**Six-axis collaborative robot arm with a suction tool**

**Who needs it**
- Small workshops and packing firms that sort flat shapes by hand at a table. They want an arm that works beside people and can later take other tools.

**What it must do**
- Reach 850 mm from the base axis to the tool face.
- Carry 5 kg, tool included, with its centre of mass within 50 mm of the tool face's centre.
- Turn every joint at 180°/s, through ±360°.
- Return to a taught point within 0.2 mm.
- Pick flat shapes from 40 mm across, up to 200 g, by vacuum, and report a part under the tool.
- Notice contact with a person.
- Hold its load when power fails; the tool may sink 30 mm at most.

**Limits**
- Arm and suction tool together: 22 kg.
- Foot within a 180 mm circle.
- Indoors, 5 to 40 °C, IP54.
- A joint can be changed on site with hand tools.

**What it must fit**
- Table: four M8 threads and two 8 mm dowels on a 132 mm circle.
- Tool face: ISO 9409-1-50-4-M6, with an 8-pin M8 socket beside it giving 24 V, 0.6 A.
- Our control box: 48 V DC, 12.5 A at most, RS-485, through one 8 mm cable.
- Vacuum: 0.8 bar below atmosphere, 6 mm hose from under the table.

**Volume and making**
- 3,000 arms a year.
- We machine, assemble and test in house. Regular suppliers forge, cast, mould, stamp, bend, weld, extrude, sinter and coat, and make gears, motors and circuit boards.

---

## What 5 kg at arm's length asks

I set the upper arm at 425 mm and the forearm at 392 mm. With the tool pointing down, the wrist adds 95 mm, so 850 mm is reached with the elbow still bent.

The worst case is the arm stretched level, with the payload's centre 50 mm from the centre of the tool face, in the worst direction. That puts 5 kg at 0.993 m from the shoulder: 49 N m. For the arm itself I estimate 3.7 kg per large joint, 1.2 kg per wrist joint, 1.0 kg for the upper tube, 1.1 kg for the forearm and 0.2 kg for the tool flange, which add 56 N m. The shoulder holds 105 N m. Wrist 1 has a lever of 0.175 m and holds about 10 N m.

## The main choices

| Choice | Taken | Weighed against it | Why that loses |
|---|---|---|---|
| Joint sizes | three large, three small | one size throughout | 7.5 kg more at 0.84 m adds 62 N m at the shoulder |
| Reducer | strain wave, 101:1 | planetary with 3 arcmin backlash | 0.74 mm of play at 850 mm |
| Upper arm | Ø86 tube, 4 mm wall | Ø60, 4 mm wall | a third of the stiffness (277,000 against 868,000 mm⁴) |
| Wires through a joint | twist in a hollow shaft | slip ring | sliding contacts in a 12.5 A line, when two turns suffice |
| Brake | on the motor shaft | on the output | 101 times the torque to hold |

The forearm runs beside the upper arm, with 121 mm between their axes. One cantilevered joint module then serves base, shoulder and elbow; a forked elbow would need another housing and bearing.

## Torque and speed, axis by axis

| Axes | Needed, held | Motor through gear | Peak |
|---|---|---|---|
| Base, shoulder, elbow | 105 N m (shoulder) | 0.12 N m/A × 12 A × 101 × 0.75 = 109 N m | 150 N m |
| Wrists 1 to 3 | 10 N m (wrist 1) | 0.075 × 2.1 × 101 × 0.70 = 11 N m | 28 N m |

The large gear's own mean limit is 108 N m, so the shoulder has 3 % in hand. At 180°/s the motors turn at 3,030 rpm, and the large one generates 0.12 × 317 = 38 V, under the 48 V supply. Peak torque at full speed would ask 150 × 3.14 / 0.75 = 630 W, more than the box's 600 W, so the controller must trade one for the other.

Each gear unit brings its crossed roller bearing, which carries the link. The motor shaft runs in two ball bearings: the rear one is fixed both ways and takes the gear's thrust, the front one floats on a wave washer. An optical disc with 1,000 lines, read in quarters, gives 13 µm per count at 850 mm. A magnet ring on the output side tells which motor turn it is. Contact with a person is sensed from the motor current and the two encoders. At 180°/s the stretched arm moves its payload at 0.993 × 3.14 = 3.1 m/s, where sensing a blow comes too late. Beside people I have the controller limit speed and force to what contact measurements to ISO/TS 15066 allow, for a blow and for a trapped hand; this costs cycle time.

## Holding the arm when power fails

A steel star, with nine arms in the large joints and six in the wrists, is clamped between friction washers on the motor shaft. Without power a spring drops a pin into its path. With 480 N, two faces, a 12.3 mm mean radius and friction of 0.16, the large joint slips at 191 N m. Each is tested to 180 to 230 N m, above the 105 N m load and below the gear's momentary 284 N m.

In the large joints the pin catches within 40° of motor turn, or 0.4° at the joint; in the wrists within 60°, or 0.6°. Shoulder, elbow and wrist 1 together let the payload's centre sink up to 13 mm and the suction cup 17 mm, plus any slip. Stopping the fall at the shoulder takes 0.4° × 105 / (180 − 105) = 0.56° of slip, or 10 mm more. The elbow, holding 46 N m, slips 1 mm and wrist 1, whose brake is tested from 33 N m, 1 mm: 13 + 10 + 1 + 1 = 25 mm with 5 kg. With the suction tool and a shape, 1.15 kg, the shoulder holds at most 69 N m, and the three joints' slip moves the cup 5 + 1 + 1 mm: 24 mm in all.

All this starts from rest. In a descent at 180°/s the 5 kg alone bring ½ × 5 × 3.1² = 24 J, which the shoulder's brake needs 24 / (180 − 105) = 0.32 rad to stop, or 0.32 m.

Six arms in the large joints too would let the 5 kg sink 36 mm. The wrists' smaller stars keep six, or the pin would have too little room to drop. Whether the pin drops surely into the gaps between nine arms, from full speed too, must be tested.

## Joining closed modules from outside

The screws between modules cannot be reached from inside. Hexagon screws therefore stand ready in the face that takes each joint's output flange; the flange passes over their heads through keyholes and turns 9° (wrist 11°). A thin spanner tightens them through a gap of 4.5 mm (wrist 3.5 mm). Ten M4 at 3 N m carry 3,750 N × 10 × 0.0515 m × 0.15 = 290 N m by friction, more than the brake passes. An M3 screw pins the lock.

A PTFE ring covers the screws and a lipped rubber ring closes the seam. The PTFE outgrows the aluminium by 0.77 mm over 70 K and has 0.9 mm of play.

## Links

The upper tube is welded to two flanges, then faced and drilled so that its ends are parallel. At its bored ends a slipping brake gives 230 N m / 18.0 cm³ = 13 MPa. The forearm is Ø75 with a 3 mm wall, bonded over 24 mm plugs, and sees 21 MPa at its bored ends. Even where welding softens it, 6061 yields only at about 100 MPa. Stiffness, not strength, sets both.

## Wires, boards and hose

Power and bus run from board to board through the hollow shafts, the side ports and the arm tubes. Each board's grommet grips the wires only at its tip, so they twist freely down to a rounded bush at the output. Thin PTFE-covered strands share the current: three per pole through the base, two through the shoulder. From the elbow on, a 5 A fuse guards the thinner wires. On the large boards a pad leads 3.5 W into the inner plate, with a rise of 3.5 × 0.005 / (3 × 0.00032) = 18 K.

The vacuum hose and sensor lead run outside, in a sleeve strapped to the tubes.

## The suction tool

A 175 mm rod carries a slotted arm with the cup 70 mm off the axis, so the hose enters from above beside the rod. A 20 mm cup at 0.8 bar pulls 272 mm² × 0.08 N/mm² = 22 N on a 2 N shape. A photoelectric sensor looks down below the rod.

## Pieces, materials and processes

At 9,000 a year, each housing size pays for a die.

| Pieces | Material | Process and what it asks |
|---|---|---|
| Joint housings | aluminium A380 | die casting with three slides; about 1° draft, seats machined |
| Passive elbow | aluminium A356 | gravity die casting; a sand core forms the hollow bend |
| Caps | PP | injection moulding, 2 mm walls |
| Base, output and tool flanges, tool extension, forearm end, retainers, encoder hubs | aluminium 6061-T6 | turned, then drilled or milled |
| Upper tube and flanges | aluminium 6061-T6 | pipe and turned rings, welded, then finished |
| Forearm and wire tubes | aluminium 6061-T6 | drawn tube, turned |
| Motor shafts | steel C45 | turned, seal land hardened, seats ground |
| Brake stars | steel C45 | blanked, hardened |
| Inner plates | aluminium 5052-H32 | blanked, drilled, tapped |
| Slide rings | PTFE | turned from tube |
| Flat rings | NBR | compression moulded |
| Cap gaskets | foam | die cut |
| Suction arm, sensor fork | aluminium 6061-T6 | milled from bar |
| Boards | FR4 | reflow soldered |

Gears, motor kits, bearings, seals, solenoids, encoders, stem and cup are bought.

## Building and changing a joint

Each module is built on the bench: shaft, gear and flange from the output end; brake, encoders and board from the cap end. The shoulder joint is locked onto the base joint first. The arm then goes up from the base plate, with the wires led through before each seam closes. To change a joint, the fitter takes off its cap, unplugs it, slides the seam rings aside, takes out the M3 screw that pins the lock, loosens the others and turns it out. Both its ends are freed; at the upper tube, ten socket screws come out instead. The new joint must be zeroed.

## Check against the brief

- **Reach 850 mm:** met, tool pointing down.
- **5 kg:** holding it isn't shown yet; 105 of 108 N m at the shoulder and 10 of 11 at wrist 1 rest on estimated masses. The joints must be weighed before release; if they are heavier, the wrist must be lightened or the gears and motors enlarged.
- **180°/s:** motor speed fits the supply; to be tested under load, as 600 W is shared by all joints.
- **±360°:** missed at the elbow, which the controller keeps within 160° because the wrist would meet the upper arm. The table limits the shoulder's swing. The base and the wrists have the full range in poses where the tool stays clear of the arm. There are no hard stops. To turn right round, forearm and wrist would have to sit on the upper arm's outer side, clear of the base joint too. That changes the layout of the whole arm, so I ask the buyer whether the present range will do.
- **0.2 mm, contact sensing, IP54, 5 to 40 °C:** to be tested.
- **Flat shapes:** grip met, 22 N on 2 N; part sensing to be tested. The sensor looks down 65 mm beside the cup, so it finds a shape before the grip but does not see a small one on the cup. A vacuum switch, packed with the arm for the hose under the table, reports that one; it takes another input on the control box.
- **Sinking 30 mm:** missed in a fast descent, where the payload sinks at least the 0.32 m above. The controller must slow descents, at odds with the 180°/s, unless the 30 mm counts from rest only; I ask the buyer which. From rest I calculate 25 mm at a 5 kg payload's centre and 24 mm at the suction cup, both with the slip of all three joints, but without the fall while the pin drops. That time must be measured, and a quicker solenoid fitted if it takes up the rest; to be tested, with the pin's drop. The cup keeps its shape only while the vacuum lasts; a check valve, which isn't in the model yet, must be added to the vacuum line.
- **22 kg:** met, 19.4 kg estimated.
- **180 mm foot:** met; Ø149, and 78.5 mm from the axis at the cable bush.
- **Joint change:** to be tested; it takes spanners, hex keys and a T10 driver, but at the base joint the crimped wires must also come out through the shaft.
- **Table, tool face, vacuum:** met as specified; the tool socket's output is to be tested.
- **Supply:** power and bus share one 8 mm cable, but the part sensor's lead reaches the box as a second. Unless the buyer's box can take it, the sensor must be wired to the tool socket.

Two weak spots remain. With the wrist near a full turn the outside hose and lead bend tighter than is usual; their loops must be laid wider, or a more flexible hose and lead chosen, before release. The wires in the joints work close to their twist limit, so they need a life test.

Open points:

- The weighing of the joints, the test of the brake catch, the bends of the outside hose and lead, and the contact measurements that set the limits for work beside people hold up release.
- So do the buyer's answers on the elbow, the descent and the sensor's lead; the model that follows doesn't have the layout that turns right round.
- The vacuum switch sits outside the arm and isn't in the model; its input on the control box must be settled before a sorting cell is handed over.

design.py (build123d, millimetres) builds the pieces and their assembly, and ends with product, the parts list, where each made piece names the folder of its shop programs. Its other words: bodies: what moves as one, the first standing still; joins: how the copies of a body hold; joints: a tree, each at 0 in the pose drawn; stops: copies that meet at the end of a range; couples: gears, screws, belts and cables; order: each copy with the way it comes from, and how far; show: about six seconds of the product at work; stands: false if it is held, hung or bolted down; mounted: what a wall, door or bench holds; yearly: how many are made in a year; spec: the ratings, loads, sizes and flows of such a product; drives: what moves each axis; tools: tool points with their payload; harnesses: wires and cables with their ends, holds and runs, cut to length. Part 1 of 3:

FILE: design.py
"""Six-axis collaborative arm (5 kg, 850 mm) with a suction tool for sorting flat shapes.

Three large and three small joint modules. In a module's own frame the origin lies where the joint's axis (Z)
meets the side port's axis (+X); the output flange is at -Z and the cap at +Z.
"""

import functools
import math
from collections import namedtuple

from build123d import *


# ---------------------------------------------------------------- axes
SHOULDER_HEIGHT = 89.2
UPPER_ARM = 425
FOREARM = 392.25
WRIST_OFFSET = 109.15
TOOL_OFFSET = 82.3
POSE = (0, 0, 74, -16, 0, -126)
RATIO = 101


class Large:
    """The module of base, shoulder and elbow."""

    name = "Large"
    r, out, port, wall = 58.5, 65, 70.85, 4.5  # barrel radius; output face and port face from the origin
    blend = (3, 24)  # between barrel and port: at the crotch, at the flank
    rim, slant, lip = 40, 20, 3  # the cap's slanted edge
    crown = [(2, 58.5, 20), (22, 55, 5), (27.2, 53.5, 0), (27.5, 40, 0)]  # control rows of the cap's curve: height over the rim, radius, tilt
    flange_t, gap, ring_d, slide_t, ring_play = 3, 4.5, 112.7, 0.7, 0.9  # the seam; the play lets the PTFE grow by 70 K
    bolt, bolt_l, bolt_r, bolt_step, twist, spigot_d, spigot_l = 4, 12, 51.5, 30, 9, 93, 7  # ten M4 in twist-lock slots
    gear_d, gear_z, gear_w, spline_d, spline_w, flex_d = 110, -24, 18, 85, 10, 62  # size 25 hat-type unit
    gear_bolts, gear_bolt_l, outer_r, inner_r = 12, 25, 51, 38.5
    bearing, journal, seat_d, tube_bearing, tube_seat_d = "6805", 25, 37, "6702", 21
    cam_d, rotor_seat, tail_d, shaft_bore, tube_d = 27, 24, 20, 17, 15
    stator_d, rotor_d, stack, turns = 85, 58, (-11, 7), 4.5
    star_r, star_arms, catch_r, hub_d, disc_d, magnet_d = 31, 9, 29, 30, 44, 30
    seal_d, retainer_r, retainer_screws, journal_groove_d, relief_ring = 34, 23.5, (0, 90, 180, 270), 23.9, 85
    brake_spring, bearing_spring = (20.4, 28.8, 0.6, 1.55), (30, 36.5, 0.5, 2.6)  # bore, diameter, thickness, free height
    spring_h, clip_t, groove_d = 1, 1.2, 19  # the brake spring as fitted, under a DIN 471 circlip
    post_r, posts = 48.5, (45, 135, 225, 315)  # cap screws, and the posts under them
    plate_r, flat_r, flat_at, pillar_l, port_floor = 53, 42, 90, 17, 22
    boss_r, grease_r, sleeve = 48, 28.5, 4.5


class Small:
    """The module of the three wrist joints."""

    name = "Small"
    r, out, port, wall = 38, 48, 46.65, 2.5
    blend = (3, 22)
    rim, slant, lip = 28.5, 18, 3
    crown = [(2, 38, 18), (24, 36, 3), (27.8, 36.5, 0), (28, 25, 0)]
    flange_t, gap, ring_d, slide_t, ring_play = 2.5, 3.5, 72.7, 0.6, 0.6
    bolt, bolt_l, bolt_r, bolt_step, twist, spigot_d, spigot_l = 3, 8, 32.5, 36, 11, 57, 6  # eight M3 in twist-lock slots
    gear_d, gear_z, gear_w, spline_d, spline_w, flex_d = 70, -19, 14, 50, 7, 36  # size 14 hat-type unit
    gear_bolts, gear_bolt_l, outer_r, inner_r = 8, 20, 32, 22
    bearing, journal, seat_d, tube_bearing, tube_seat_d = "6804", 20, 32, "6701", 18
    cam_d, rotor_seat, tail_d, shaft_bore, tube_d = 22, 19, 17, 14, 12
    stator_d, rotor_d, stack, turns = 50, 28, (-7, 4), 3.5
    star_r, star_arms, catch_r, hub_d, disc_d, magnet_d = 21.5, 6, 19.5, 27, 32, 24
    seal_d, retainer_r, retainer_screws, journal_groove_d, relief_ring = 28, 20.5, (0, 120, 240), 19, 51
    brake_spring, bearing_spring = (17.4, 25.8, 0.4, 1), (25, 31.5, 0.35, 2.6)
    spring_h, clip_t, groove_d = 0.6, 1, 16.2
    post_r, posts = 28.5, (60, 180, 300)
    plate_r, flat_r, flat_at, pillar_l, port_floor = 32.5, 26.5, 120, 13, 13
    boss_r, grease_r, sleeve = 29, 17, 3


# ---------------------------------------------------------------- sizes that both modules share
NECK = 0.25  # ports and flange rims are this much under the barrel's radius
LEAD_IN, STATOR_LEAD_IN, EDGE = 0.4, 0.3, 0.15  # EDGE: broken, on both sides of a housing's sealing face
PLAY, SPIGOT_PLAY, CLOSE_FIT = 0.04, 0.1, 0.02  # on the diameter: of pilots and bonded seats, of the spigots between modules, of what centres an encoder
DRAFT = math.tan(math.radians(1))
RIB_DRAFT = 0.7
BEARING_W, SPRING_ROOM, WAVES = 7, 1.5, 3  # the front bearing floats on a wave washer
RECESS, RETAINER_T, RETAINER_RIM, NIP = 1.5, 2.3, 3.7, 0.05  # the rear bearing's retainer, which meets the outer ring just before the bulkhead
RETAINER_SCREW, RETAINER_SCREW_L, SUNK_HEAD, JOURNAL_CLIP_T = 2.5, 8, 5.6, 1.2
SHAFT_SEAL_W, SEAL_DEPTH, SEAL_LAND, COLLAR_W = 4, 5.5, 8, 2  # the shaft seal and its hard land, from the rear bearing; the wave generator's stop
RELIEF_D, RELIEF_GROOVE, RELIEF_CORD = 1.7, (1.85, 0.8), 2  # the gear room's relief hole ends in a groove (width, depth) under an O-ring
WEB = 3.5  # the bulkhead
GASKET_T, GASKET_GAP, REBATE = 3, 0.8, 1.2
CAP_WALL = 2
BEAD_H, BEAD_PROUD = 1.8, 0.5  # the second step, over a cap's lip
BACK_RELIEFS = [(35, [(38.4, 20), (37.4, 36)]), (7, [(38.8, 18.5), (37.8, 36), (36.1, 48)])]  # the small cap's field and its rib: half angle, outline
RING_PILOT, RING_STRETCH = 0.6, 0.3  # the step that centres a slide ring; what a flat ring's radius grows as it goes on
LIP_H, LIP_ROOT, LIP_TIP, LIP_SQUEEZE = 1.6, 1.2, 0.4, 0.35  # of the flat rings
GREASE_DEPTH = 3.5  # the grease hole behind a port's face
ALIGN_L, ALIGN_HOLE = 16, 3.1  # the screw that shuts it goes on into the flange's spigot and pins the twist lock
GUIDE_PIN, GUIDE_L = 3, 8
ROTOR_HUB, ROTOR_WEB, ROTOR_RIM = 2.5, 4, 5  # the large rotor's walls; the rim is yoke and magnets
WASHER_T, STAR_T, HUB_H, DISC_Z, DISC_T, TUBE_BEARING_W = 1, 2, 5, 11.5, 1, 4  # brake and encoder stack
READER_H, READER_GAP, READER_W = 3, 1, 14
HUB_SCREW_AT, HUB_SCREW_L, MAGNET_HUB_H, MAGNET_T, MAGNET_GAP = 170, 4, 4.5, 3, 3
PLATE_T, SPACER_L, BOARD_T = 3, 6, 1.6
SOLENOID_D, SOLENOID_L, NOSE_L, NOSE_NUT, CATCH_D, CATCH_STROKE = 13, 17, 10, 3, 4, 3
KNOB_D, KNOB_T, KNOB_PROUD = 7, 1.5, 5  # the head on the catch's tail, over the solenoid when the catch has dropped
GROMMET_HOLE, GROMMET_D, GROMMET_LIP, TRUNK_BUNDLE, WRIST_BUNDLE = 13.5, 16, 1.2, 3.5, 2.1  # the plugs pass the board's hole
TRUNK_SLEEVE, WRIST_SLEEVE, GRIP_L = 17, 14, 2  # how far the grommets' sleeves rise over the board, and what grips at their tips
BUSH_WALL, BUSH_HEAD, BUSH_BARB, BUSH_SLIT, TUBE_STOP = 0.7, 1.6, 0.3, 1.5, 1  # the bush in each output's mouth snaps behind the wire tube's stop
BRIDGE_AT, GAP_PAD = (0, 27), (16, 20)  # the large board's six transistors, and the pad under them, 2 clear of the magnet ring
WRIST_PLUGS = {"J1": (-12, 5.5, 270, 2), "J2": (5.5, -13.5, 0, 2), "J5": (-17.5, 16, 0, 3)}  # the small board's power sockets: pin 1, angle, pins
PLUG_PITCH, PEG_X, PEG_D = 2.5, 7.18, 1.7  # their pegs, Molex Nano-Fit

# ---------------------------------------------------------------- links
BASE_D, BASE_BOLT_CIRCLE, BASE_RIM, BASE_TOP, BASE_FLOOR = 149, 132, 10, 19, 4
BASE_H = SHOULDER_HEIGHT - Large.out
BASE_TURN, LUG_ANGLE, CABLE_Z, CABLE_D, BUSH_D = 48, 30, 10, 8, 11
CLIP_AT, CLIP_W, CLIP_T = (-38, -10), 10, 1.6  # the screw of the arm cable's clip
UPPER_D, UPPER_BORE, UPPER_FLANGE, UPPER_PILOT, UPPER_ROOT = 86, 78, 5.5, 2, 4
WELD_Z, BACKING_D, BACKING_L, NECK_BORE = 12, 79, 4, 74  # each flange's neck centres the tube and backs the weld
PIN_SLOT = (4, GUIDE_PIN + 0.03, 2.5)  # length, width and depth of the slot that clocks each flange on its port's guide pin
UPPER_L = UPPER_ARM - 2 * Large.port
FORE_D, FORE_BORE, FORE_START, FORE_LAP, FORE_COLLAR = 75, 69, 60, 24, 1.5
FORE_END = FOREARM - Small.port - Small.flange_t - Small.gap - FORE_COLLAR
FORE_RING_BORE, FORE_RING_SQUEEZE = 71.6, 0.5
FORE_SEAT = 69.5  # both ends of the tube are bored
FORE_PLUG = FORE_SEAT - 0.1  # leaves the bond line
FORE_SCREW = 5  # the cross screw at the wrist, from the tube's end
ELBOW_SCREW = 16  # and the one that clocks the tube on the elbow
ELBOW_FACE = Large.port + Small.port + Small.out - WRIST_OFFSET
ELBOW_WALL, ELBOW_RING, ELBOW_MOUTH = 4, 13, 45.5
# Sections of the elbow: inner point (x, depth under the face), outer point, half width.
ELBOW_ROWS = [((58.2, 0), (-58.2, 0), 58.2), ((58.2, 5), (-57.5, 15), 58), ((58, 9), (-46, 38), 53), ((58, 12), (-21, 64), 47),
              ((58, 15), (17, 86), 40.5), ((FORE_START, ELBOW_FACE - 38), (FORE_START, ELBOW_FACE + 38), 38)]
# Tool face: ISO 9409-1-50-4-M6
TOOL_D, REGISTER_D, REGISTER_H, RECESS_D, RECESS_H, TOOL_BOLT_CIRCLE = 75, 63, 6.5, 31.5, 6, 50
TOOL_L = TOOL_OFFSET - Small.out
TOOL_FLOOR, TOOL_LEDGE, TOOL_BOARD_R, TOOL_SCREW_R = 10, 14.5, 27, 23
LEDGE_RELIEF_W, LEDGE_RELIEF_H, LEDGE_RELIEF_ARC = 10, 1, 138  # the board lies only on a seat at each screw, with its tracks and vias clear of the metal
TIE_AT, TIE_PITCH, TIE_HOLE = (-11, 6), 6, 3  # a cable tie through the tool board
TIE_HOLES = [(TIE_AT[0] + side * TIE_PITCH / 2, TIE_AT[1]) for side in (-1, 1)]
SOCKET_Z, SOCKET_FLAT = 20, 35.5

# ---------------------------------------------------------------- suction tool
ROD_D, ROD_L, ROD_FLANGE = 30, 175, 12
ARM_T, ARM_W, ARM_ROOT, ARM_L, STEM_X = 14, 22, (-15, 25), 82, 70
CHEEK_T, FORK_TOP, FORK_SHOULDER, FORK_BOTTOM, FORK_FLOOR = 7, -143, -171, -206, 4
FORK_SCREWS, ROD_PIN_X = (-9, 13), 10
SENSOR, SENSOR_SCREWS = (36, 26, 12), [(-8, 0), (18, 0)]
SENSOR_GLAND = (29, 8, FORK_BOTTOM + FORK_FLOOR + SENSOR[2] / 2)
STEM_TOP, STEM_END, CUP_END, FITTING_L = -138, -228, -249, 18
SLEEVE_D, STRAP_W, STRAP_T = 18, 26, 2
BUCKLE_AT, BUCKLE_W, BUCKLE_T, OVERLAP = 125, 14, 8, 50  # the buckle's place and the overlap in degrees

PITCH = {2.5: 0.45, 3: 0.5, 4: 0.7, 5: 0.8, 6: 1, 8: 1.25}
HEAD = {2.5: 4.5, 3: 5.5, 4: 7, 5: 8.5, 6: 10, 8: 13}
CLEAR = {2.5: 2.9, 3: 3.4, 4: 4.5, 5: 5.5, 6: 6.6, 8: 9}
UP, DOWN = (Align.CENTER, Align.CENTER, Align.MIN), (Align.CENTER, Align.CENTER, Align.MAX)

for s in (Large, Small):  # the heights that follow, from the output end to the cap
    s.neck = s.r - NECK
    s.rim_top = -s.out + s.flange_t
    s.end = s.rim_top + s.gap
    s.hub_face = -s.out + BEARING_W
    s.screw_seat = s.hub_face - 8
    s.floor = s.gear_z + WEB
    s.brake = s.stack[1] + s.turns + 1
    s.clip = s.brake + 2 * WASHER_T + STAR_T + s.spring_h
    s.hub = s.clip + s.clip_t
    s.disc = s.brake + DISC_Z
    s.plate = s.disc + DISC_T + READER_GAP + READER_H
    s.board = s.plate + PLATE_T + SPACER_L
    s.magnet = s.board - MAGNET_GAP - MAGNET_T - MAGNET_HUB_H
    s.steady = s.magnet - TUBE_BEARING_W
    s.shaft_top = s.steady - 0.3
    s.spring_foot = s.clip - (s.brake_spring[3] + s.spring_h) / 2
    s.spring_floor = -s.out - SPRING_ROOM
    s.journal_clip = s.gear_z + BEARING_W
    s.retainer_d = 2 * (s.retainer_r + RETAINER_RIM)
    s.retainer_face = s.gear_z + RECESS - NIP - RETAINER_T
    s.flange_hub_r, s.relief_z = s.spline_d / 2 + 2, (s.rim_top + s.hub_face) / 2
    s.lip_r = ((s.ring_d + s.ring_play) / 2 + s.r) / 2 - s.ring_play / 8  # fitted and cold; it moves out to the middle of its face as the slide ring warms
    s.boss = s.board + BOARD_T + s.pillar_l
    s.tube = (-s.out - s.spigot_l + TUBE_STOP, s.board - MAGNET_GAP)
    s.reader_r = s.disc_d / 2 + 3


# ---------------------------------------------------------------- features
# A set of like holes that start on a plane and go against its normal. kind: drill, flat (bottom), sunk (countersunk), ream or tap.
Holes = namedtuple("Holes", "what plane spots kind d depth pitch", defaults=[None])


def polar(r, *angles):
    return [(r * math.cos(math.radians(a)), r * math.sin(math.radians(a))) for a in angles]


def circle_of(r, count, start=0):
    return polar(r, *(start + k * 360 / count for k in range(count)))


def above(z):
    return Plane.XY.offset(z)


def below(z):
    return Plane((0, 0, z), (1, 0, 0), (0, 0, -1))


def beside(r, z, angle=0):
    """A plane that faces outward, r from the axis, with its x downward."""
    (x, y), = polar(1, angle)
    return Plane((r * x, r * y, z), (0, 0, -1), (x, y, 0))


def pilot_hole(h):
    """Diameter and depth of the hole that is drilled for a tap or reamer."""
    if h.kind == "ream":
        return h.d - 0.2, h.depth + 0.6
    pitch = h.pitch or PITCH[h.d]
    return round(h.d - pitch + 0.001, 2 if h.d <= 3 else 1), h.depth + 3 * pitch


def drill(sets):
    for h in sets:
        with Locations(h.plane), Locations(*h.spots):
            Cylinder(h.d / 2, h.depth, align=DOWN, mode=Mode.SUBTRACT)
            if h.kind in ("tap", "ream"):
                core, depth = pilot_hole(h)
                Cylinder(core / 2, depth, align=DOWN, mode=Mode.SUBTRACT)
            if h.kind == "sunk":
                Cone(0, SUNK_HEAD / 2, SUNK_HEAD / 2, align=DOWN, mode=Mode.SUBTRACT)


def threads(sets):
    return [{"male": False, "d": h.d, "pitch": h.pitch or PITCH[h.d], "from": h.plane.from_local_coords((*p, 0)), "to": h.plane.from_local_coords((*p, -h.depth))}
            for h in sets if h.kind == "tap" for p in h.spots]


def turned(profile, mode=Mode.ADD):
    """Revolves a list of (radius, z) about Z."""
    with BuildSketch(Plane.XZ) as section:
        Polygon(*profile, align=None)
    revolve(section.sketch, Axis.Z, mode=mode)


def band(bore, d, z0, z1, edge=0):
    """The profile of a ring, with its edges broken."""
    a, b = bore / 2, d / 2
    if not edge:
        return [(a, z0), (b, z0), (b, z1), (a, z1)]
    return [(a, z0 + edge), (a + edge, z0), (b - edge, z0), (b, z0 + edge), (b, z1 - edge), (b - edge, z1), (a + edge, z1), (a, z1 - edge)]


def round_piece(profile, holes=()):
    with BuildPart() as piece:
        turned(profile)
        drill(holes)
    return piece.part


def hexagon(across, z, height, mode=Mode.ADD):
    with BuildSketch(above(z)) as flats:
        RegularPolygon(across / 2, 6, major_radius=False)
    extrude(flats.sketch, height, mode=mode)


def slanted(z, tilt):
    return Plane(Pos(0, 0, z) * Rot(0, -tilt, 0))


def oval(z, r, tilt):
    """The section of an upright cylinder on a plane that rises toward +X."""
    with BuildSketch(slanted(z, tilt)) as section:
        Ellipse(r / math.cos(math.radians(tilt)) + 0.001, r)
    return section.sketch


def bolt_angles(s):
    """An even pitch, less the two places that the grease screw and the guide pin take."""
    return [a for a in range(0, 360, s.bolt_step) if a % 180]


def socket_holes(s, face):
    """What every face that takes an output flange has: threads, the guide pin's hole and the grease hole."""
    grease = Plane(face.location * beside(s.neck, -GREASE_DEPTH).location)
    return [Holes("interface threads", face, polar(s.bolt_r, *bolt_angles(s)), "tap", s.bolt, s.bolt_l - s.flange_t + 0.5),
            Holes("guide pin hole", face, polar(s.bolt_r, 180), "ream", GUIDE_PIN, GUIDE_L - 2),
            Holes("grease hole", grease, [(0, 0)], "tap", 3, s.neck - s.spigot_d / 2 + 1.1)]


# ---------------------------------------------------------------- housings
def blend_section(s, side, angle):
    """One slice of the fillet that flows from the barrel into the port."""
    (z, y), = polar(s.neck - 0.06, angle)
    x = math.sqrt((s.r - 0.06) ** 2 - y * y)
    f = s.blend[0] + (s.blend[1] - s.blend[0]) * math.sin(math.radians(angle)) ** 2
    at = lambda u, v: (x + u, side * (z + v))
    sag = f * (1 - math.sqrt(0.5))
    with BuildSketch(Plane.XZ.offset(-y)) as section:
        with BuildLine():
            ThreePointArc(at(f, 0), at(sag, sag), at(0, f))
            Polyline(at(0, f), at(-2, f), at(-2, -2), at(f, -2), at(f, 0))
        make_face()
    return section.sketch


def gasket_seat(s):
    return slanted(s.rim, s.slant).offset(-GASKET_GAP)


def housing_skin(s, stock=0):
    """The solid T. stock: what the casting has on its two machined faces."""
    with BuildPart() as skin:
        Cylinder(s.r, 3 * s.out, rotation=(0, 0, 180))
        with Locations(beside(s.port + stock, 0)):
            Cylinder(s.neck, s.port + stock, align=DOWN)
        for side in (1, -1):
            loft([blend_section(s, side, 14.5 * k) for k in range(-6, 7)])
        split(bisect_by=gasket_seat(s), keep=Keep.BOTTOM)
        with Locations(above(s.end - stock)):
            Cylinder(s.r + 0.6, s.out, align=DOWN, mode=Mode.SUBTRACT)
    return skin.part


def barrel_inside(s):
    """The barrel's inner wall, from its floor to beyond the rim."""
    return [(s.r - s.wall - (s.out - s.floor) * DRAFT / 2, s.floor), (s.r - s.wall + (s.out - s.floor) * DRAFT / 4, s.out)]


def rib(plane, inner, outer, width, length, angles):
    """Takes radial ribs with round tips out of a core; they thicken away from the plane."""
    for angle in angles:
        with BuildSketch(plane.offset(-length)) as root:
            with PolarLocations((inner + outer) / 2, 1, angle):
                SlotCenterToCenter(outer - inner, width + 2 * length * math.tan(math.radians(RIB_DRAFT)))
        extrude(root.sketch, length, taper=RIB_DRAFT, mode=Mode.SUBTRACT)


def gear_angles(s):
    return [s.posts[0] - 15 + k * 360 / s.gear_bolts for k in range(s.gear_bolts)]


def posts(s, mode):
    height = s.plate - s.floor + 1
    with Locations(above(s.plate)), Locations(*polar(s.post_r, *s.posts)):
        Cone(2.8 + height * DRAFT, 2.8, height, align=DOWN, mode=mode)


@functools.cache
def motor_room(s):
    """What the core from the cap end leaves hollow: round the bearing boss, the stator sleeve, the screw bosses and the posts."""
    bore, top, boss = s.stator_d / 2, s.stack[1], s.gear_z + BEARING_W + 1
    lean = (top - s.floor) * DRAFT
    with BuildPart() as room:
        with BuildSketch(Plane.XZ) as section:
            Polygon((0, boss), (s.seat_d / 2 + 3, boss), (s.seat_d / 2 + 3.5, s.floor + RECESS), (bore - 1.5 - lean, s.floor + RECESS), (bore - 0.6, top),
                    (bore + s.sleeve - lean, top), (bore + s.sleeve, s.floor), *barrel_inside(s), (0, s.out), align=None)
            fillet(section.vertices().sort_by(Axis.Y)[:4].sort_by(Axis.X)[:3], 1.2)
        revolve(axis=Axis.Z)
        rib(above(s.gear_z + 2 * s.bolt + 1), s.boss_r, s.r, s.bolt + 3, 2 * s.bolt, gear_angles(s))
        rib(above(boss - 0.5), s.retainer_r, bore - 1, RETAINER_SCREW + 3, 4, s.retainer_screws)
        rib(above(top - 1), bore + s.sleeve, s.r, 4, top - s.floor, s.posts)
        posts(s, Mode.SUBTRACT)
    return room.part


@functools.cache
def port_room(s):
    """What the core from the port leaves hollow, between a rib for each screw."""
    mouth, depth = beside(s.port + 1, 0), s.port + 1 - s.port_floor
    width, sill = s.bolt + 2.6, s.gear_z + 2 * s.bolt + 2  # the barrel's wall goes on across the port, behind the gear's screws
    _, (mouth_r, _) = barrel_inside(s)
    with BuildPart() as room:
        with Locations(mouth):
            Cone(s.neck - s.wall - depth * DRAFT, s.neck - s.wall, depth, align=DOWN)
        rib(mouth.offset(1), (s.spigot_d + width) / 2 - 0.4, s.r, width, depth + 2, range(0, 360, s.bolt_step))
        turned([(0, -s.out), (s.r, -s.out), (s.r, sill - 0.5), (mouth_r - (s.out - sill) * DRAFT * 3 / 4, sill), (mouth_r, s.out), (0, s.out)], Mode.SUBTRACT)
    return room.part


def gear_bores(s):
    """Slide ring's room, gear seat, retainer's recess, bearing seat (H7) and shaft passage: (diameter, z of the floor)."""
    return [(s.ring_d + s.ring_play, s.end + 7), (s.gear_d + PLAY, s.gear_z), (s.retainer_d + 0.6, s.gear_z + RECESS), (s.seat_d, s.journal_clip), (s.seat_d - 3, s.journal_clip + 2)]


def stepped(face, bores, lead_in=LEAD_IN):
    """Bores in line, (diameter, depth under the face), each with a lead-in; that of the first may be given."""
    start = 0
    for d, depth in bores:
        with Locations(face.offset(-start)):
            Cylinder(d / 2, depth - start, align=DOWN, mode=Mode.SUBTRACT)
            if depth - start > 3:
                Cone(d / 2, d / 2 + lead_in, lead_in, align=DOWN, mode=Mode.SUBTRACT)
        start, lead_in = depth, LEAD_IN


def housing_holes(s):
    return [Holes("gear threads", below(s.gear_z), polar(s.outer_r, *gear_angles(s)), "tap", s.bolt, 2.5 * s.bolt + 1),
            Holes("post threads", above(s.plate), polar(s.post_r, *s.posts), "tap", 3, 6),
            Holes("retainer threads", below(s.gear_z + RECESS), polar(s.retainer_r, *s.retainer_screws), "tap", RETAINER_SCREW, BEARING_W + 0.5),
            *socket_holes(s, beside(s.port, 0))]


def housing(s):
    with BuildPart() as body:
        add(housing_skin(s))
        posts(s, Mode.ADD)
        add(motor_room(s), mode=Mode.SUBTRACT)
        add(port_room(s), mode=Mode.SUBTRACT)
        stepped(below(s.end), [(d, z - s.end) for d, z in gear_bores(s)], EDGE)
        turned([(s.r + EDGE + side, s.end + 2 * EDGE - abs(side)) for side in (-3, 3, 0)], Mode.SUBTRACT)  # the outer edge's chamfer runs on through the port's crotch
        stepped(above(s.stack[1]), [(s.stator_d + PLAY, s.stack[1] - s.stack[0])], STATOR_LEAD_IN)
        stepped(beside(s.port, 0), [(s.spigot_d, s.spigot_l + 0.5)])
        drill(housing_holes(s))
    return body.part


def make_large_housing():
    return housing(Large)


def make_small_housing():
    return housing(Small)


# ---------------------------------------------------------------- caps and seals
def crown_sections(s, rows):
    """Sections at even steps along the cubic curve of four control rows."""
    weights = [[math.comb(3, i) * (k / 10) ** i * (1 - k / 10) ** (3 - i) for i in range(4)] for k in range(11)]
    steps = [[sum(w * v for w, v in zip(mix, column)) for column in zip(*rows)] for mix in weights]
    return [oval(s.rim + z, r, tilt) for z, r, tilt in steps]


def notches(s, z, width, taper):
    """Takes out a notch that opens outward round each cap screw."""
    with BuildSketch(above(z)) as floors:
        with PolarLocations(s.post_r + 6, len(s.posts), s.posts[0]):
            SlotCenterToCenter(12, width)
    extrude(floors.sketch, 14, taper=-taper, mode=Mode.SUBTRACT)


@functools.cache
def cap_skin(s):
    """The solid cap: a wedge-shaped crown on a stepped lip, with the notches for its screws."""
    with BuildPart() as skin:
        loft(crown_sections(s, s.crown))
        loft([oval(s.rim, s.r + 1, s.slant), oval(s.rim + s.lip, s.r + 0.95, s.slant)], ruled=True)
        loft([oval(s.rim + 1, s.r + BEAD_PROUD + 0.1, s.slant), oval(s.rim + s.lip + BEAD_H, s.r + BEAD_PROUD, s.slant - 0.8)], ruled=True)
        if s is Small:  # raised field on the back, and a rib across it up to the screw
            for half, outline in BACK_RELIEFS:
                with BuildSketch(Plane.XZ.rotated((0, 0, 180 - half))):
                    Polygon((33, outline[0][1]), *outline, (33, outline[-1][1] + 2), align=None)
                revolve(axis=Axis.Z, revolution_arc=2 * half)
        notches(s, s.boss + CAP_WALL, 6.6, 2)
    return skin.part


@functools.cache
def cap_room(s):
    """The hollow under a cap, round its bosses, with the gasket's rebate and the screw holes."""
    rows = [(-1, s.r + 0.2 - CAP_WALL, s.slant), *((z - CAP_WALL, r - CAP_WALL, tilt) for z, r, tilt in s.crown[1:])]
    with BuildPart() as room:
        loft(crown_sections(s, rows))
        notches(s, s.boss, 9.6, 2.5)
        loft([oval(s.rim - 0.5, s.r + 0.1, s.slant), oval(s.rim + REBATE / math.cos(math.radians(s.slant)), s.r + 0.05, s.slant)], ruled=True)
        with Locations(above(s.boss)), Locations(*polar(s.post_r, *s.posts)):
            Cylinder(CLEAR[3] / 2, CAP_WALL, align=UP)
    return room.part


def cap(s):
    with BuildPart() as lid:
        add(cap_skin(s))
        add(cap_room(s), mode=Mode.SUBTRACT)
    return lid.part


def make_large_cap():
    return cap(Large)


def make_small_cap():
    return cap(Small)


def gasket(s):
    """Closed-cell foam, drawn as cut; the cap squeezes it by a third."""
    stretch = 1 / math.cos(math.radians(s.slant))
    with BuildPart() as seal:
        with BuildSketch():
            Ellipse(s.r * stretch, s.r)
            Ellipse((s.r - 3.2) * stretch, s.r - 3.2, mode=Mode.SUBTRACT)
        extrude(amount=GASKET_T)
    return seal.part


def make_large_gasket():
    return gasket(Large)


def make_small_gasket():
    return gasket(Small)


def slide_ring_profile(s):
    """Covers the interface screws, centred on the step of the flange's rim, and slides back into the housing to bare them."""
    return band(s.ring_d - 2 * s.slide_t, s.ring_d, s.rim_top - RING_PILOT, s.end + 2.5 - RING_PILOT)


def make_large_slide_ring():
    return round_piece(slide_ring_profile(Large))


def make_small_slide_ring():
    return round_piece(slide_ring_profile(Small))


def flat_ring_profile(s):
    """Drawn as moulded. Stretched over the slide ring, it stands on the flange's rim, flush with the barrel, and its greased lip runs on the housing's end face."""
    bore, r, lip = (fitted - RING_STRETCH for fitted in (s.ring_d / 2, s.r, s.lip_r))
    foot, tip = s.rim_top - RING_PILOT, s.end + LIP_SQUEEZE
    root = tip - LIP_H
    return [(bore, foot), (r, foot), (r, root), (lip + LIP_ROOT / 2, root), (lip + LIP_TIP / 2, tip), (lip - LIP_TIP / 2, tip), (lip - LIP_ROOT / 2, root), (bore, root)]


def make_large_flat_ring():
    return round_piece(flat_ring_profile(Large))


def make_small_flat_ring():
    return round_piece(flat_ring_profile(Small))


def make_forearm_flat_ring():
    """Shuts the fixed seam: it lies on the screw heads, squeezed between the rim and the collar of the forearm's end."""
    return round_piece(band(FORE_RING_BORE, 2 * Small.neck, Small.rim_top - FORE_RING_SQUEEZE / 2, Small.end + FORE_RING_SQUEEZE / 2))


# ---------------------------------------------------------------- output side
def lock_slots(s):
    """Arc slots in a flange's rim, (width, first angle, last angle): one for each screw, and the guide pin's groove."""
    return [*((CLEAR[s.bolt], a, a + s.twist) for a in bolt_angles(s)), (GUIDE_PIN + 0.2, 180, 180 + s.twist)]


def keyholes(s, face):
    """Where heads and washers pass the rim."""
    way = face.z_dir.Z
    return Holes("keyholes", face, polar(s.bolt_r, *(way * (a + s.twist) for a in bolt_angles(s))), "flat", 2 * s.bolt + 0.7, s.flange_t + 0.3)


def cut_lock_slots(s):
    with BuildSketch(above(-s.out)) as slots:
        for width, first, last in lock_slots(s):
            with BuildLine(mode=Mode.PRIVATE):
                path = CenterArc((0, 0), s.bolt_r, first, last - first)
            SlotArc(path, width)
    extrude(slots.sketch, s.flange_t, dir=(0, 0, 1), mode=Mode.SUBTRACT)


def spigot_profile(s, length, step=0):
    """Spigot and rim of a flange, from the spigot's end."""
    r, z = (s.spigot_d - SPIGOT_PLAY) / 2, -s.out - length
    return [(r - LEAD_IN, z), (r, z + LEAD_IN), (r, -s.out), (s.neck, -s.out), (s.neck, s.rim_top - step)]


def flange_profile(s):
    """Outside from the spigot's end to the pilot's, then the inside back again."""
    hub, pilot, seat, tube, ring = s.flange_hub_r, (s.spline_d + PLAY) / 2, s.seat_d / 2, s.tube_d / 2, (s.ring_d - PLAY) / 2 - s.slide_t
    top, bottom, floor = s.hub_face + 2, -s.out - s.spigot_l, s.spring_floor
    return [*spigot_profile(s, s.spigot_l, RING_PILOT), (ring, s.rim_top - RING_PILOT), (ring, s.rim_top - EDGE), (ring - EDGE, s.rim_top),
            (hub, s.rim_top), (hub, top - LEAD_IN), (hub - LEAD_IN, top), (pilot + LEAD_IN, top), (pilot, top - LEAD_IN), (pilot, s.hub_face),
            (seat + LEAD_IN, s.hub_face), (seat, s.hub_face - LEAD_IN), (seat, floor), (tube + LEAD_IN, floor),
            (tube, floor - LEAD_IN), (tube, s.tube[0]), (tube - 1, s.tube[0]), (tube - 1, bottom + 0.3), (tube - 0.7, bottom)]


def relief_groove(s):
    """Its floor's and the hub's diameters, and its two flanks."""
    width, depth = RELIEF_GROOVE
    return 2 * (s.flange_hub_r - depth), 2 * s.flange_hub_r, s.relief_z - width / 2, s.relief_z + width / 2


def spline_spots(s):
    return circle_of(s.inner_r, s.gear_bolts, 180 / s.gear_bolts)


def flange_holes(s):
    back, grease, outlet = below(-s.out - s.spigot_l), -s.out - GREASE_DEPTH, s.grease_r + 1.2
    return [Holes("gear screw holes", back, spline_spots(s), "drill", CLEAR[s.bolt], s.spigot_l + BEARING_W + 0.3),
            Holes("counterbores", back, spline_spots(s), "flat", HEAD[s.bolt] + 0.5, s.screw_seat - back.origin.Z),
            keyholes(s, below(-s.out)),
            Holes("grease way", beside(s.spigot_d / 2, grease), [(0, 0)], "drill", ALIGN_HOLE, s.spigot_d / 2 - s.grease_r),
            Holes("grease outlet", above(s.hub_face), [(outlet, 0)], "drill", 2, s.hub_face - grease),
            Holes("relief inlet", above(s.hub_face), [(-outlet, 0)], "drill", 2, s.hub_face - s.relief_z + 1),
            Holes("relief hole", beside(s.flange_hub_r - RELIEF_GROOVE[1], s.relief_z, 180), [(0, 0)], "drill", RELIEF_D, s.flange_hub_r - RELIEF_GROOVE[1] - outlet)]


def output_flange(s):
    with BuildPart() as flange:
        turned(flange_profile(s))
        turned(band(*relief_groove(s)), Mode.SUBTRACT)
        cut_lock_slots(s)
        drill(flange_holes(s))
    return flange.part


def make_large_output_flange():
    return output_flange(Large)


def make_small_output_flange():
    return output_flange(Small)


def wire_tube_profile(s):
    """Keeps the wires off the motor shaft. Its foot is bonded into the output; its journal runs in a ball bearing, right under the output encoder's ring."""
    foot, journal, body, bore, (z0, z1) = (s.tube_d - PLAY) / 2, (s.tube_d - CLOSE_FIT) / 2, s.tube_d / 2 + 0.5, s.tube_d / 2 - 1, s.tube
    return [(bore, z0 + 2.5), (bore + BUSH_BARB + 0.1, z0), (foot - 0.3, z0), (foot, z0 + 0.3), (foot, -s.out), (body, 0.5 - s.out),
            (body, s.shaft_top - 0.5), (journal, s.shaft_top), (journal, z1 - 0.3), (journal - 0.3, z1), (bore + 0.3, z1), (bore, z1 - 0.3)]


def make_large_wire_tube():
    return round_piece(wire_tube_profile(Large))


def make_small_wire_tube():
    return round_piece(wire_tube_profile(Small))


# ---------------------------------------------------------------- motor side
def shaft_profile(s, stock=0):
    """Front journal, wave generator's seat, collar, seal land, rear journal, rotor's seat, and the tail for brake and encoder. stock: for grinding."""
    journal, cam, land, collar = s.journal / 2 + 0.005 + stock, s.cam_d / 2 + 0.015 + stock, s.cam_d / 2 + stock, s.cam_d / 2 + 1  # journals k5
    rotor, tail, bore, top = (s.rotor_seat - PLAY) / 2, (s.tail_d - CLOSE_FIT) / 2 + stock, s.shaft_bore / 2, s.shaft_top
    cam_end, journal_end, neck = s.hub_face + s.spline_w, s.stack[0] - 0.5, s.journal / 2 - 0.05
    return [(journal - LEAD_IN, -s.out), (journal, -s.out + LEAD_IN), (journal, s.hub_face), (cam - 0.2, s.hub_face), (cam, s.hub_face + 1), (cam, cam_end), (collar, cam_end),
            (collar, cam_end + COLLAR_W), (land, cam_end + COLLAR_W), (land, s.gear_z - 1), (land - 0.3, s.gear_z), (journal, s.gear_z),
            (journal, s.journal_clip), (neck, s.journal_clip + 0.5), (neck, journal_end - 0.6), (neck - 0.2, journal_end), (rotor, journal_end),
            (rotor, s.brake - 0.2), (rotor - 0.2, s.brake), (tail, s.brake), (tail, top - 0.3), (tail - 0.3, top),
            (bore + 0.3, top), (bore, top - 0.3), (bore, -s.out + 1), (bore + 1, -s.out)]


def clip_grooves(s):
    """DIN 471: floor and shaft diameters, and the flanks. One clip locks the rear bearing against its shoulder, the other sets the brake spring's height."""
    return [(s.journal_groove_d, s.journal, s.journal_clip - 0.1, s.journal_clip + JOURNAL_CLIP_T), (s.groove_d, s.tail_d, s.clip - 0.1, s.hub)]


def motor_shaft(s):
    with BuildPart() as shaft:
        turned(shaft_profile(s))
        for floor, d, low, high in clip_grooves(s):
            turned(band(floor, d + 1, low, high), Mode.SUBTRACT)
    return shaft.part


def make_large_motor_shaft():
    return motor_shaft(Large)


def make_small_motor_shaft():
    return motor_shaft(Small)


def retainer_profile(s):
    """Centres on the rear bearing, clamps its outer ring and holds the shaft seal. Outside from the hub's end, then the bores from the flange's face."""
    pilot, seal, r, hub, seat = (s.seat_d + CLOSE_FIT) / 2, s.seal_d / 2, s.retainer_d / 2, min(s.seat_d / 2 + 1.5, s.flex_d / 2 - 1.3), s.gear_z - SEAL_DEPTH
    end, top = seat - 1, s.retainer_face + RETAINER_T
    return [(hub - LEAD_IN, end), (hub, end + LEAD_IN), (hub, s.retainer_face), (r, s.retainer_face), (r, top), (pilot + 0.3, top), (pilot, top - 0.3), (pilot, s.gear_z),
            (seal + 0.3, s.gear_z), (seal, s.gear_z - 1), (seal, seat), (seal - 1, seat), (seal - 1, end)]


def retainer_holes(s):
    return [Holes("screw holes", below(s.retainer_face), polar(s.retainer_r, *s.retainer_screws), "sunk", CLEAR[RETAINER_SCREW], RETAINER_T + 0.5)]


def make_large_bearing_retainer():
    return round_piece(retainer_profile(Large), retainer_holes(Large))


def make_small_bearing_retainer():
    return round_piece(retainer_profile(Small), retainer_holes(Small))


def brake_star(s):
    """Arms for the catch, drawn with a gap under it; the ring slips between its washers until the motor stands."""
    with BuildPart() as star:
        with BuildSketch() as outline:
            Circle(s.tail_d / 2 + 5.5)
            with PolarLocations(s.star_r / 2 + 4, s.star_arms, 180 / s.star_arms):
                SlotOverall(s.star_r - 8, 5)
            fillet([v for v in outline.vertices() if abs(v.Y) > 1 and math.hypot(v.X, v.Y) < s.tail_d / 2 + 6], 2)
            Circle(s.tail_d / 2 + 0.1, mode=Mode.SUBTRACT)
        extrude(amount=STAR_T)
    return star.part


def make_large_brake_star():
    return brake_star(Large)


def make_small_brake_star():
    return brake_star(Small)


def hub_profile(s):
    """Slides onto the shaft's ground tail as far as the circlip. The encoder disc is bonded on its pilot, the wire tube's thin bearing in it."""
    r, bore, pilot, seat, top = s.hub_d / 2, s.tail_d / 2, (s.tail_d + 4 - PLAY) / 2, (s.tube_seat_d + CLOSE_FIT) / 2, s.magnet
    return [(r, s.hub), (r, s.disc), (pilot, s.disc), (pilot, top - 0.3), (pilot - 0.3, top),
            (seat + 0.3, top), (seat, top - 0.3), (seat, s.steady), (bore, s.steady), (bore, s.hub)]


def hub_holes(s):
    return [Holes("set screw thread", beside(s.hub_d / 2, s.disc - HUB_H / 2), [(0, 0)], "tap", 3, (s.hub_d - s.tail_d) / 2 + 1.7)]


def make_large_encoder_hub():
    return round_piece(hub_profile(Large), hub_holes(Large))


def make_small_encoder_hub():
    return round_piece(hub_profile(Small), hub_holes(Small))


def deck(s, bore):
    """The outline of plate and board: a disc with three flats, past which the wires come up."""
    with BuildSketch() as outline:
        Circle(s.plate_r)
        with PolarLocations(s.flat_r + 10, 3, -s.flat_at, 3 * s.flat_at):
            Rectangle(20, 2 * s.plate_r, mode=Mode.SUBTRACT)
        fillet(outline.vertices().filter_by(lambda v: abs(v.Y) > 1), 4)
        Circle(bore / 2, mode=Mode.SUBTRACT)
        with Locations(*polar(s.post_r, *s.posts)):
            Circle(1.6, mode=Mode.SUBTRACT)
    return outline.sketch


def reader_spots(s):
    return [tuple((Rot(0, 0, -s.flat_at) * Pos(s.reader_r - 1, y)).position)[:2] for y in (-4, 4)]


def plate_holes(s):
    return [Holes("solenoid thread", above(PLATE_T), [(s.catch_r, 0)], "tap", 8, PLATE_T + 1.5, 0.75),
            Holes("reader holes", above(PLATE_T), reader_spots(s), "drill", CLEAR[2.5], PLATE_T + 1)]


def plate_outline(s):
    """It lifts off over the magnet ring."""
    return deck(s, s.magnet_d + 1)


def inner_plate(s):
    with BuildPart() as plate:
        extrude(plate_outline(s), PLATE_T)
        drill(plate_holes(s))
    return plate.part


def make_large_inner_plate():
    return inner_plate(Large)


def make_small_inner_plate():
    return inner_plate(Small)


def drive_board(s):
    with BuildPart() as board:
        extrude(deck(s, GROMMET_HOLE), BOARD_T)
        with BuildSketch():  # the solenoid stands in this notch
            with Locations((s.catch_r + 10, 0)):
                SlotCenterToCenter(20, SOLENOID_D + 1.5)
        extrude(amount=BOARD_T, mode=Mode.SUBTRACT)
    return board.part


def make_large_drive_board():
    return drive_board(Large)


def make_small_drive_board():
    with BuildPart() as board:
        add(drive_board(Small))
        for x, y, angle, count in WRIST_PLUGS.values():
            with Locations(Location((x, y), angle)), Locations((PEG_X, 0), (PEG_X, (1 - count) * PLUG_PITCH)):
                Cylinder(PEG_D / 2, BOARD_T, align=UP, mode=Mode.SUBTRACT)
    return board.part


# ---------------------------------------------------------------- base, tubes, elbow and tool flange
def base_profile():
    r, bore = BASE_D / 2, Large.spigot_d / 2
    return [(0, 0), (r - 0.5, 0), (r, 0.5), (r, BASE_TOP - 0.5), (r - 0.5, BASE_TOP), (Large.neck, BASE_TOP), (Large.neck, BASE_H),
            (bore + LEAD_IN, BASE_H), (bore, BASE_H - LEAD_IN), (bore, BASE_FLOOR), (0, BASE_FLOOR)]


BASE_BOLTS, BASE_BOLT_L, BASE_POCKET = (45, 135, 225, 315), 20, 14.5
EARTH_AT = (2, 33)


def base_holes():
    return [*socket_holes(Large, above(BASE_H)),
            Holes("bolt holes", above(BASE_RIM), polar(BASE_BOLT_CIRCLE / 2, *BASE_BOLTS), "drill", 8.5, BASE_RIM + 0.3),
            Holes("locating holes", below(0), polar(BASE_BOLT_CIRCLE / 2, 90, 270), "ream", 8, 8),
            Holes("earth and clip threads", below(0), [(x, -y) for x, y in (EARTH_AT, CLIP_AT)], "tap", 3, BASE_FLOOR + 1),
            Holes("cable hole", beside(BASE_D / 2, CABLE_Z, 180), [(0, 0)], "drill", BUSH_D, (BASE_D - Large.spigot_d) / 2 + 1)]


def make_base_plate():
    """Four M8 on a 132 circle. The rim is bevelled all round, but for the lug over the cable."""
    r, bevel = BASE_D / 2, BASE_TOP - BASE_RIM
    with BuildPart() as base:
        turned(base_profile())
        with BuildSketch(Plane.XZ.rotated((0, 0, LUG_ANGLE - 180))):
            Polygon((r + 0.5, BASE_RIM - 0.5), (r + 0.5, BASE_TOP + 0.5), (r - bevel - 0.5, BASE_TOP + 0.5), align=None)
        revolve(axis=Axis.Z, revolution_arc=360 - 2 * LUG_ANGLE, mode=Mode.SUBTRACT)
        with Locations(above(BASE_RIM - 0.5)), Locations(*polar(r + 0.5, 180 - LUG_ANGLE, 180 + LUG_ANGLE)):
            Cone(0, bevel + 0.99, bevel + 1, align=UP, mode=Mode.SUBTRACT)
        with BuildSketch(above(BASE_RIM)):
            with PolarLocations(BASE_BOLT_CIRCLE / 2 + 10, 4, BASE_BOLTS[0]):
                SlotCenterToCenter(20, BASE_POCKET)
        extrude(amount=BASE_H, mode=Mode.SUBTRACT)
        drill(base_holes())
    return base.part


def upper_flange_profile():
    """Outside from the spigot to the backing lip, then the bore."""
    pilot, r, neck, lip, bore, top = (Large.spigot_d - PLAY) / 2, Large.neck, UPPER_D / 2, (BACKING_D - SPIGOT_PLAY) / 2, NECK_BORE / 2, WELD_Z + BACKING_L
    return [(pilot - LEAD_IN, -UPPER_PILOT), (pilot, LEAD_IN - UPPER_PILOT), (pilot, 0), (r, 0), (r, UPPER_FLANGE - 1.5), (r - 1.5, UPPER_FLANGE), (neck, UPPER_FLANGE),
            (neck, WELD_Z), (lip, WELD_Z), (lip, top - LEAD_IN), (lip - LEAD_IN, top), (bore + 1, top), (bore, top - 1), (bore, 1 - UPPER_PILOT), (bore + 1, -UPPER_PILOT)]


def upper_flange_holes():
    return [Holes("flange holes", below(0), polar(Large.bolt_r, *bolt_angles(Large)), "drill", CLEAR[4], UPPER_FLANGE + 0.5)]


def make_upper_flange():
    with BuildPart() as flange:
        turned(upper_flange_profile())
        fillet(flange.edges().filter_by(GeomType.CIRCLE).filter_by(lambda e: abs(e.radius - UPPER_D / 2) < 0.01).sort_by(Axis.Z)[0], UPPER_ROOT)
        drill(upper_flange_holes())
        with BuildSketch(), Locations((-Large.bolt_r, 0)):
            SlotOverall(*PIN_SLOT[:2])
        extrude(amount=PIN_SLOT[2], mode=Mode.SUBTRACT)
    return flange.part


def bored_tube(d, bore, seat, depth, z0, z1, edge):
    """The profile of a tube with a seat bored in each end."""
    half = [(bore / 2, depth + 1), (seat / 2, depth + 0.5), (seat / 2, LEAD_IN), (seat / 2 + LEAD_IN, 0), (d / 2 - edge, 0), (d / 2, edge)][:6 if edge else 5]
    return [(r, z0 + z) for r, z in half] + [(r, z1 - z) for r, z in reversed(half)]


def upper_tube_profile():
    return bored_tube(UPPER_D, UPPER_BORE, BACKING_D, BACKING_L, WELD_Z, UPPER_L - WELD_Z, 0)


def make_upper_tube():
    return round_piece(upper_tube_profile())


def elbow_section(row, wall):
    (x0, d0), (x1, d1), half = row
    inner, outer = Vector(x0, 0, ELBOW_FACE - d0), Vector(x1, 0, ELBOW_FACE - d1)
    across = inner - outer
    with BuildSketch(Plane((inner + outer) / 2, across, across.cross(Vector(0, 1, 0)))) as section:
        Ellipse(across.length / 2 - wall + 0.001, half - wall)
    return section.sketch


def elbow_skin(stock=0):
    with BuildPart() as skin:
        loft([elbow_section(row, 0) for row in ELBOW_ROWS])
        with Locations(beside(FORE_START + FORE_LAP + stock, 0)):
            Cylinder(FORE_PLUG / 2 + stock, FORE_LAP + stock + 1, align=DOWN)
    return skin.part


def elbow_room(past=1):
    """The sand core. It leaves a ring for the threads behind the face."""
    with BuildPart() as room:
        loft([elbow_section(row, ELBOW_WALL) for row in ELBOW_ROWS])
        split(bisect_by=above(ELBOW_FACE - ELBOW_RING), keep=Keep.BOTTOM)
        split(bisect_by=beside(FORE_START - 7, 0), keep=Keep.BOTTOM)
        with Locations(above(ELBOW_FACE + past)):
            Cylinder(ELBOW_MOUTH, ELBOW_RING + past + 1, align=DOWN)
        with Locations(beside(FORE_START + FORE_LAP + past, 0)):
            Cylinder(FORE_BORE / 2 - ELBOW_WALL, FORE_LAP + past + 8, align=DOWN)
    return room.part


def elbow_holes():
    return [*socket_holes(Large, above(ELBOW_FACE)), Holes("cross screw thread", above(FORE_SEAT / 2), [(FORE_START + ELBOW_SCREW, 0)], "tap", 3, 6)]


def make_elbow():
    with BuildPart() as elbow:
        add(elbow_skin())
        chamfer(elbow.edges().sort_by(Axis.X)[-1], LEAD_IN)
        add(elbow_room(), mode=Mode.SUBTRACT)
        stepped(above(ELBOW_FACE), [(Large.spigot_d, Large.spigot_l + 0.5)])
        drill(elbow_holes())
    return elbow.part


CROSS_SCREWS = (FORE_END - FORE_START - FORE_SCREW, ELBOW_SCREW)


def forearm_holes():
    return [Holes("cross screw holes", beside(FORE_D / 2, 0, 180), [(-z, 0) for z in CROSS_SCREWS], "drill", ALIGN_HOLE, 5)]


def forearm_profile():
    return bored_tube(FORE_D, FORE_BORE, FORE_SEAT, FORE_LAP, 0, FORE_END - FORE_START, LEAD_IN)


def make_forearm_tube():
    return round_piece(forearm_profile(), forearm_holes())


def forearm_end_profile():
    """A twist-lock flange like the small output's, on a plug that is bonded into the tube."""
    s, plug, collar = Small, FORE_PLUG / 2, Small.end + FORE_COLLAR
    top, waist, bore = collar + FORE_LAP, s.spigot_d / 2, s.spigot_d / 2 - 4
    return [*spigot_profile(s, UPPER_PILOT), (waist, s.rim_top), (waist, s.end), (FORE_D / 2, s.end), (FORE_D / 2, collar), (plug, collar),
            (plug, top - LEAD_IN), (plug - LEAD_IN, top), (plug - 4, top), (plug - 4, collar + 8), (bore, collar + 2), (bore, -s.out - UPPER_PILOT + 1), (bore + 1, -s.out - UPPER_PILOT)]


def forearm_end_holes():
    return [keyholes(Small, below(-Small.out)), Holes("cross screw thread", beside(FORE_SEAT / 2, Small.end + FORE_COLLAR + FORE_SCREW), [(0, 0)], "tap", 3, 8)]


def make_forearm_end():
    with BuildPart() as end:
        turned(forearm_end_profile())
        cut_lock_slots(Small)
        drill(forearm_end_holes())
    return end.part


def tool_flange_profile():
    r, register, recess, bore = TOOL_D / 2, REGISTER_D / 2 - 0.01, RECESS_D / 2, Small.spigot_d / 2
    return [(0, RECESS_H), (recess, RECESS_H), (recess, 0.5), (recess + 0.5, 0), (register - 0.8, 0), (register, 0.8), (register, REGISTER_H), (r - 1.5, REGISTER_H),
            (r, REGISTER_H + 1.5), (r, TOOL_L), (bore + LEAD_IN, TOOL_L), (bore, TOOL_L - LEAD_IN), (bore, TOOL_LEDGE), (TOOL_SCREW_R - 3, TOOL_LEDGE),
            (TOOL_SCREW_R - 3, TOOL_FLOOR), (0, TOOL_FLOOR)]


def tool_flange_holes():
    return [Holes("tool threads", below(0), circle_of(TOOL_BOLT_CIRCLE / 2, 4, 45), "tap", 6, 8),
            Holes("tool pin hole", below(0), polar(TOOL_BOLT_CIRCLE / 2, 0), "ream", 6, 6.5),
            Holes("board threads", above(TOOL_LEDGE), polar(TOOL_SCREW_R, 90, 270), "tap", 3, 5.5),
            Holes("socket thread", beside(SOCKET_FLAT, SOCKET_Z), [(0, 0)], "tap", 8, 8.5, 0.5),
            *socket_holes(Small, Plane(TOOL_SOCKET))]


TOOL_SOCKET, FLAT_W = Pos(0, 0, TOOL_L) * Rot(0, 0, 180), 14
LEDGE_RELIEFS = [middle - LEDGE_RELIEF_ARC / 2 for middle in (0, 180)]

def make_tool_flange():
    with BuildPart() as flange:
        turned(tool_flange_profile())
        with Locations(beside(SOCKET_FLAT, SOCKET_Z)):
            Box(FLAT_W, TOOL_D, 5, align=UP, mode=Mode.SUBTRACT)
        with BuildSketch(above(TOOL_LEDGE)) as reliefs:
            for start in LEDGE_RELIEFS:
                with BuildLine(mode=Mode.PRIVATE):
                    path = CenterArc((0, 0), TOOL_SCREW_R, start, LEDGE_RELIEF_ARC)
                SlotArc(path, LEDGE_RELIEF_W)
        extrude(reliefs.sketch, LEDGE_RELIEF_H, dir=(0, 0, -1), mode=Mode.SUBTRACT)
        drill(tool_flange_holes())
    return flange.part


def make_tool_board():
    with BuildPart() as board:
        with BuildSketch():
            Circle(TOOL_BOARD_R)
            with Locations(*polar(TOOL_SCREW_R, 90, 270)):
                Circle(1.6, mode=Mode.SUBTRACT)
            with Locations(*TIE_HOLES):
                Circle(TIE_HOLE / 2, mode=Mode.SUBTRACT)
        extrude(amount=BOARD_T)
    return board.part


# ---------------------------------------------------------------- suction tool, in the frame of the tool face
def extension_profile():
    pilot, r, rod = (RECESS_D - PLAY) / 2, REGISTER_D / 2, ROD_D / 2 - 0.1
    return [(0, -ROD_L), (rod - 0.5, -ROD_L), (rod, 0.5 - ROD_L), (rod, -ROD_FLANGE), (r - 0.5, -ROD_FLANGE), (r, 0.5 - ROD_FLANGE), (r, -0.5), (r - 0.5, 0),
            (pilot, 0), (pilot, 3.5), (pilot - 0.5, 4), (0, 4)]


def extension_holes():
    return [Holes("flange holes", above(0), circle_of(TOOL_BOLT_CIRCLE / 2, 4, 45), "drill", CLEAR[6], ROD_FLANGE + 0.5),
            Holes("flange pin hole", above(0), polar(TOOL_BOLT_CIRCLE / 2, 0), "ream", 6, 6),
            Holes("arm thread", below(-ROD_L), [(0, 0)], "tap", 8, 14),
            Holes("arm pin hole", below(-ROD_L), [(ROD_PIN_X, 0)], "ream", GUIDE_PIN, 6)]


def make_tool_extension():
    return round_piece(extension_profile(), extension_holes())


def cheek_planes(y):
    return [Plane((0, side * y, -ROD_L - ARM_T / 2), (1, 0, 0), (0, side, 0)) for side in (1, -1)]


ARM_SLOT = (STEM_X - 16, STEM_X, 8.5)


def arm_outline():
    half = [(ARM_ROOT[0], -ROD_D / 2), (ARM_ROOT[1], -ROD_D / 2), (ARM_ROOT[1] + 14, -ARM_W / 2), (ARM_L, -ARM_W / 2)]
    return half + [(x, -y) for x, y in reversed(half)]


def arm_holes():
    return [Holes("rod screw hole", below(-ROD_L - ARM_T), [(0, 0)], "drill", 8.4, ARM_T + 0.3),
            Holes("counterbore", below(-ROD_L - ARM_T), [(0, 0)], "flat", 13.5, 8),
            Holes("pin hole", above(-ROD_L), [(ROD_PIN_X, 0)], "drill", 3.1, 2.5),
            *(Holes("fork threads", face, [(x, 0) for x in FORK_SCREWS], "tap", 4, 7) for face in cheek_planes(ROD_D / 2))]


def make_suction_arm():
    with BuildPart() as arm:
        with BuildSketch(above(-ROD_L - ARM_T)):
            Polygon(*arm_outline(), align=None)
            with Locations(((ARM_SLOT[0] + ARM_SLOT[1]) / 2, 0)):
                SlotCenterToCenter(ARM_SLOT[1] - ARM_SLOT[0], ARM_SLOT[2], mode=Mode.SUBTRACT)
        extrude(amount=ARM_T)
        drill(arm_holes())
    return arm.part


FORK_TONGUE, FORK_INSIDE = 5, ROD_D / 2 + 0.08
WINDOW_Z, WINDOW_L, WINDOW_H = -196, 30, 8  # in each cheek, beside the sensor


def fork_holes():
    return [Holes("sensor screw holes", below(FORK_BOTTOM), SENSOR_SCREWS, "drill", CLEAR[3], FORK_FLOOR + 0.5),
            Holes("sensor window", below(FORK_BOTTOM), [(sum(ARM_ROOT) / 2, 0)], "drill", 12, FORK_FLOOR + 0.5),
            *(Holes("cheek holes", face, [(x, 0) for x in FORK_SCREWS], "drill", CLEAR[4], CHEEK_T + 0.5) for face in cheek_planes(ROD_D / 2 + CHEEK_T))]


def make_sensor_fork():
    """A U that cradles the sensor under the arm; each cheek rises in a tongue beside the rod."""
    with BuildPart() as fork:
        with BuildSketch(Plane.XZ):
            Polygon((ARM_ROOT[0], FORK_BOTTOM), (ARM_ROOT[1], FORK_BOTTOM), (ARM_ROOT[1], FORK_TOP), (FORK_TONGUE, FORK_TOP), (FORK_TONGUE, FORK_SHOULDER),
                    (ARM_ROOT[0], FORK_SHOULDER), align=None)
            with Locations((sum(ARM_ROOT) / 2, WINDOW_Z)):
                SlotOverall(WINDOW_L, WINDOW_H, mode=Mode.SUBTRACT)
        extrude(amount=ROD_D / 2 + CHEEK_T, both=True)
        with Locations(above(FORK_BOTTOM + FORK_FLOOR)):
            Box(ARM_L, 2 * FORK_INSIDE, ROD_L, align=UP, mode=Mode.SUBTRACT)
        drill(fork_holes())
    return fork.part


# ---------------------------------------------------------------- bought parts of a joint
def race_r(s):
    """Where the two rings of the crossed roller bearing meet."""
    return s.spline_d / 2 + 1.5


def outer_ring(s):
    z = s.gear_z - s.gear_w
    holes = [Holes("", above(s.gear_z), polar(s.outer_r, *gear_angles(s)), "drill", CLEAR[s.bolt], s.gear_w)]
    race, mid = race_r(s) + 0.05, z + s.gear_w / 2
    return round_piece([(race + 1.5, z), (s.gear_d / 2, z), (s.gear_d / 2, s.gear_z - 2), (race, s.gear_z - 2), (race, mid + 2), (race + 2, mid), (race, mid - 2),
                        (race, z + 3), (race + 1.5, z + 3)], holes)


def inner_ring_holes(s):
    return [Holes("", below(s.hub_face + s.spline_w), spline_spots(s), "tap", s.bolt, 2 * s.bolt + 1)]


def inner_ring(s):
    # Its rollers are drawn as a ridge
    z, race, mid, bore = s.hub_face + s.spline_w, race_r(s), s.gear_z - s.gear_w / 2, s.flex_d / 2 + 1
    step = s.gear_z - s.gear_w + 3.5
    return round_piece([(bore, z), (s.spline_d / 2, z), (s.spline_d / 2, step), (race, step), (race, mid - 2), (race + 2, mid), (race, mid + 2), (race, s.gear_z - 3),
                        (bore, s.gear_z - 3)], inner_ring_holes(s))


def gear_seal(s):
    z, lip, r = s.gear_z - s.gear_w, s.spline_d / 2 - 0.3, race_r(s) + 1.7
    return round_piece([(lip + 1, z), (r, z), (r, z + 3), (r - 1, z + 3), (r - 1, z + 1), (lip + 1.3, z + 1), (lip + 0.6, z + 2.8), (lip, z + 2.5)])
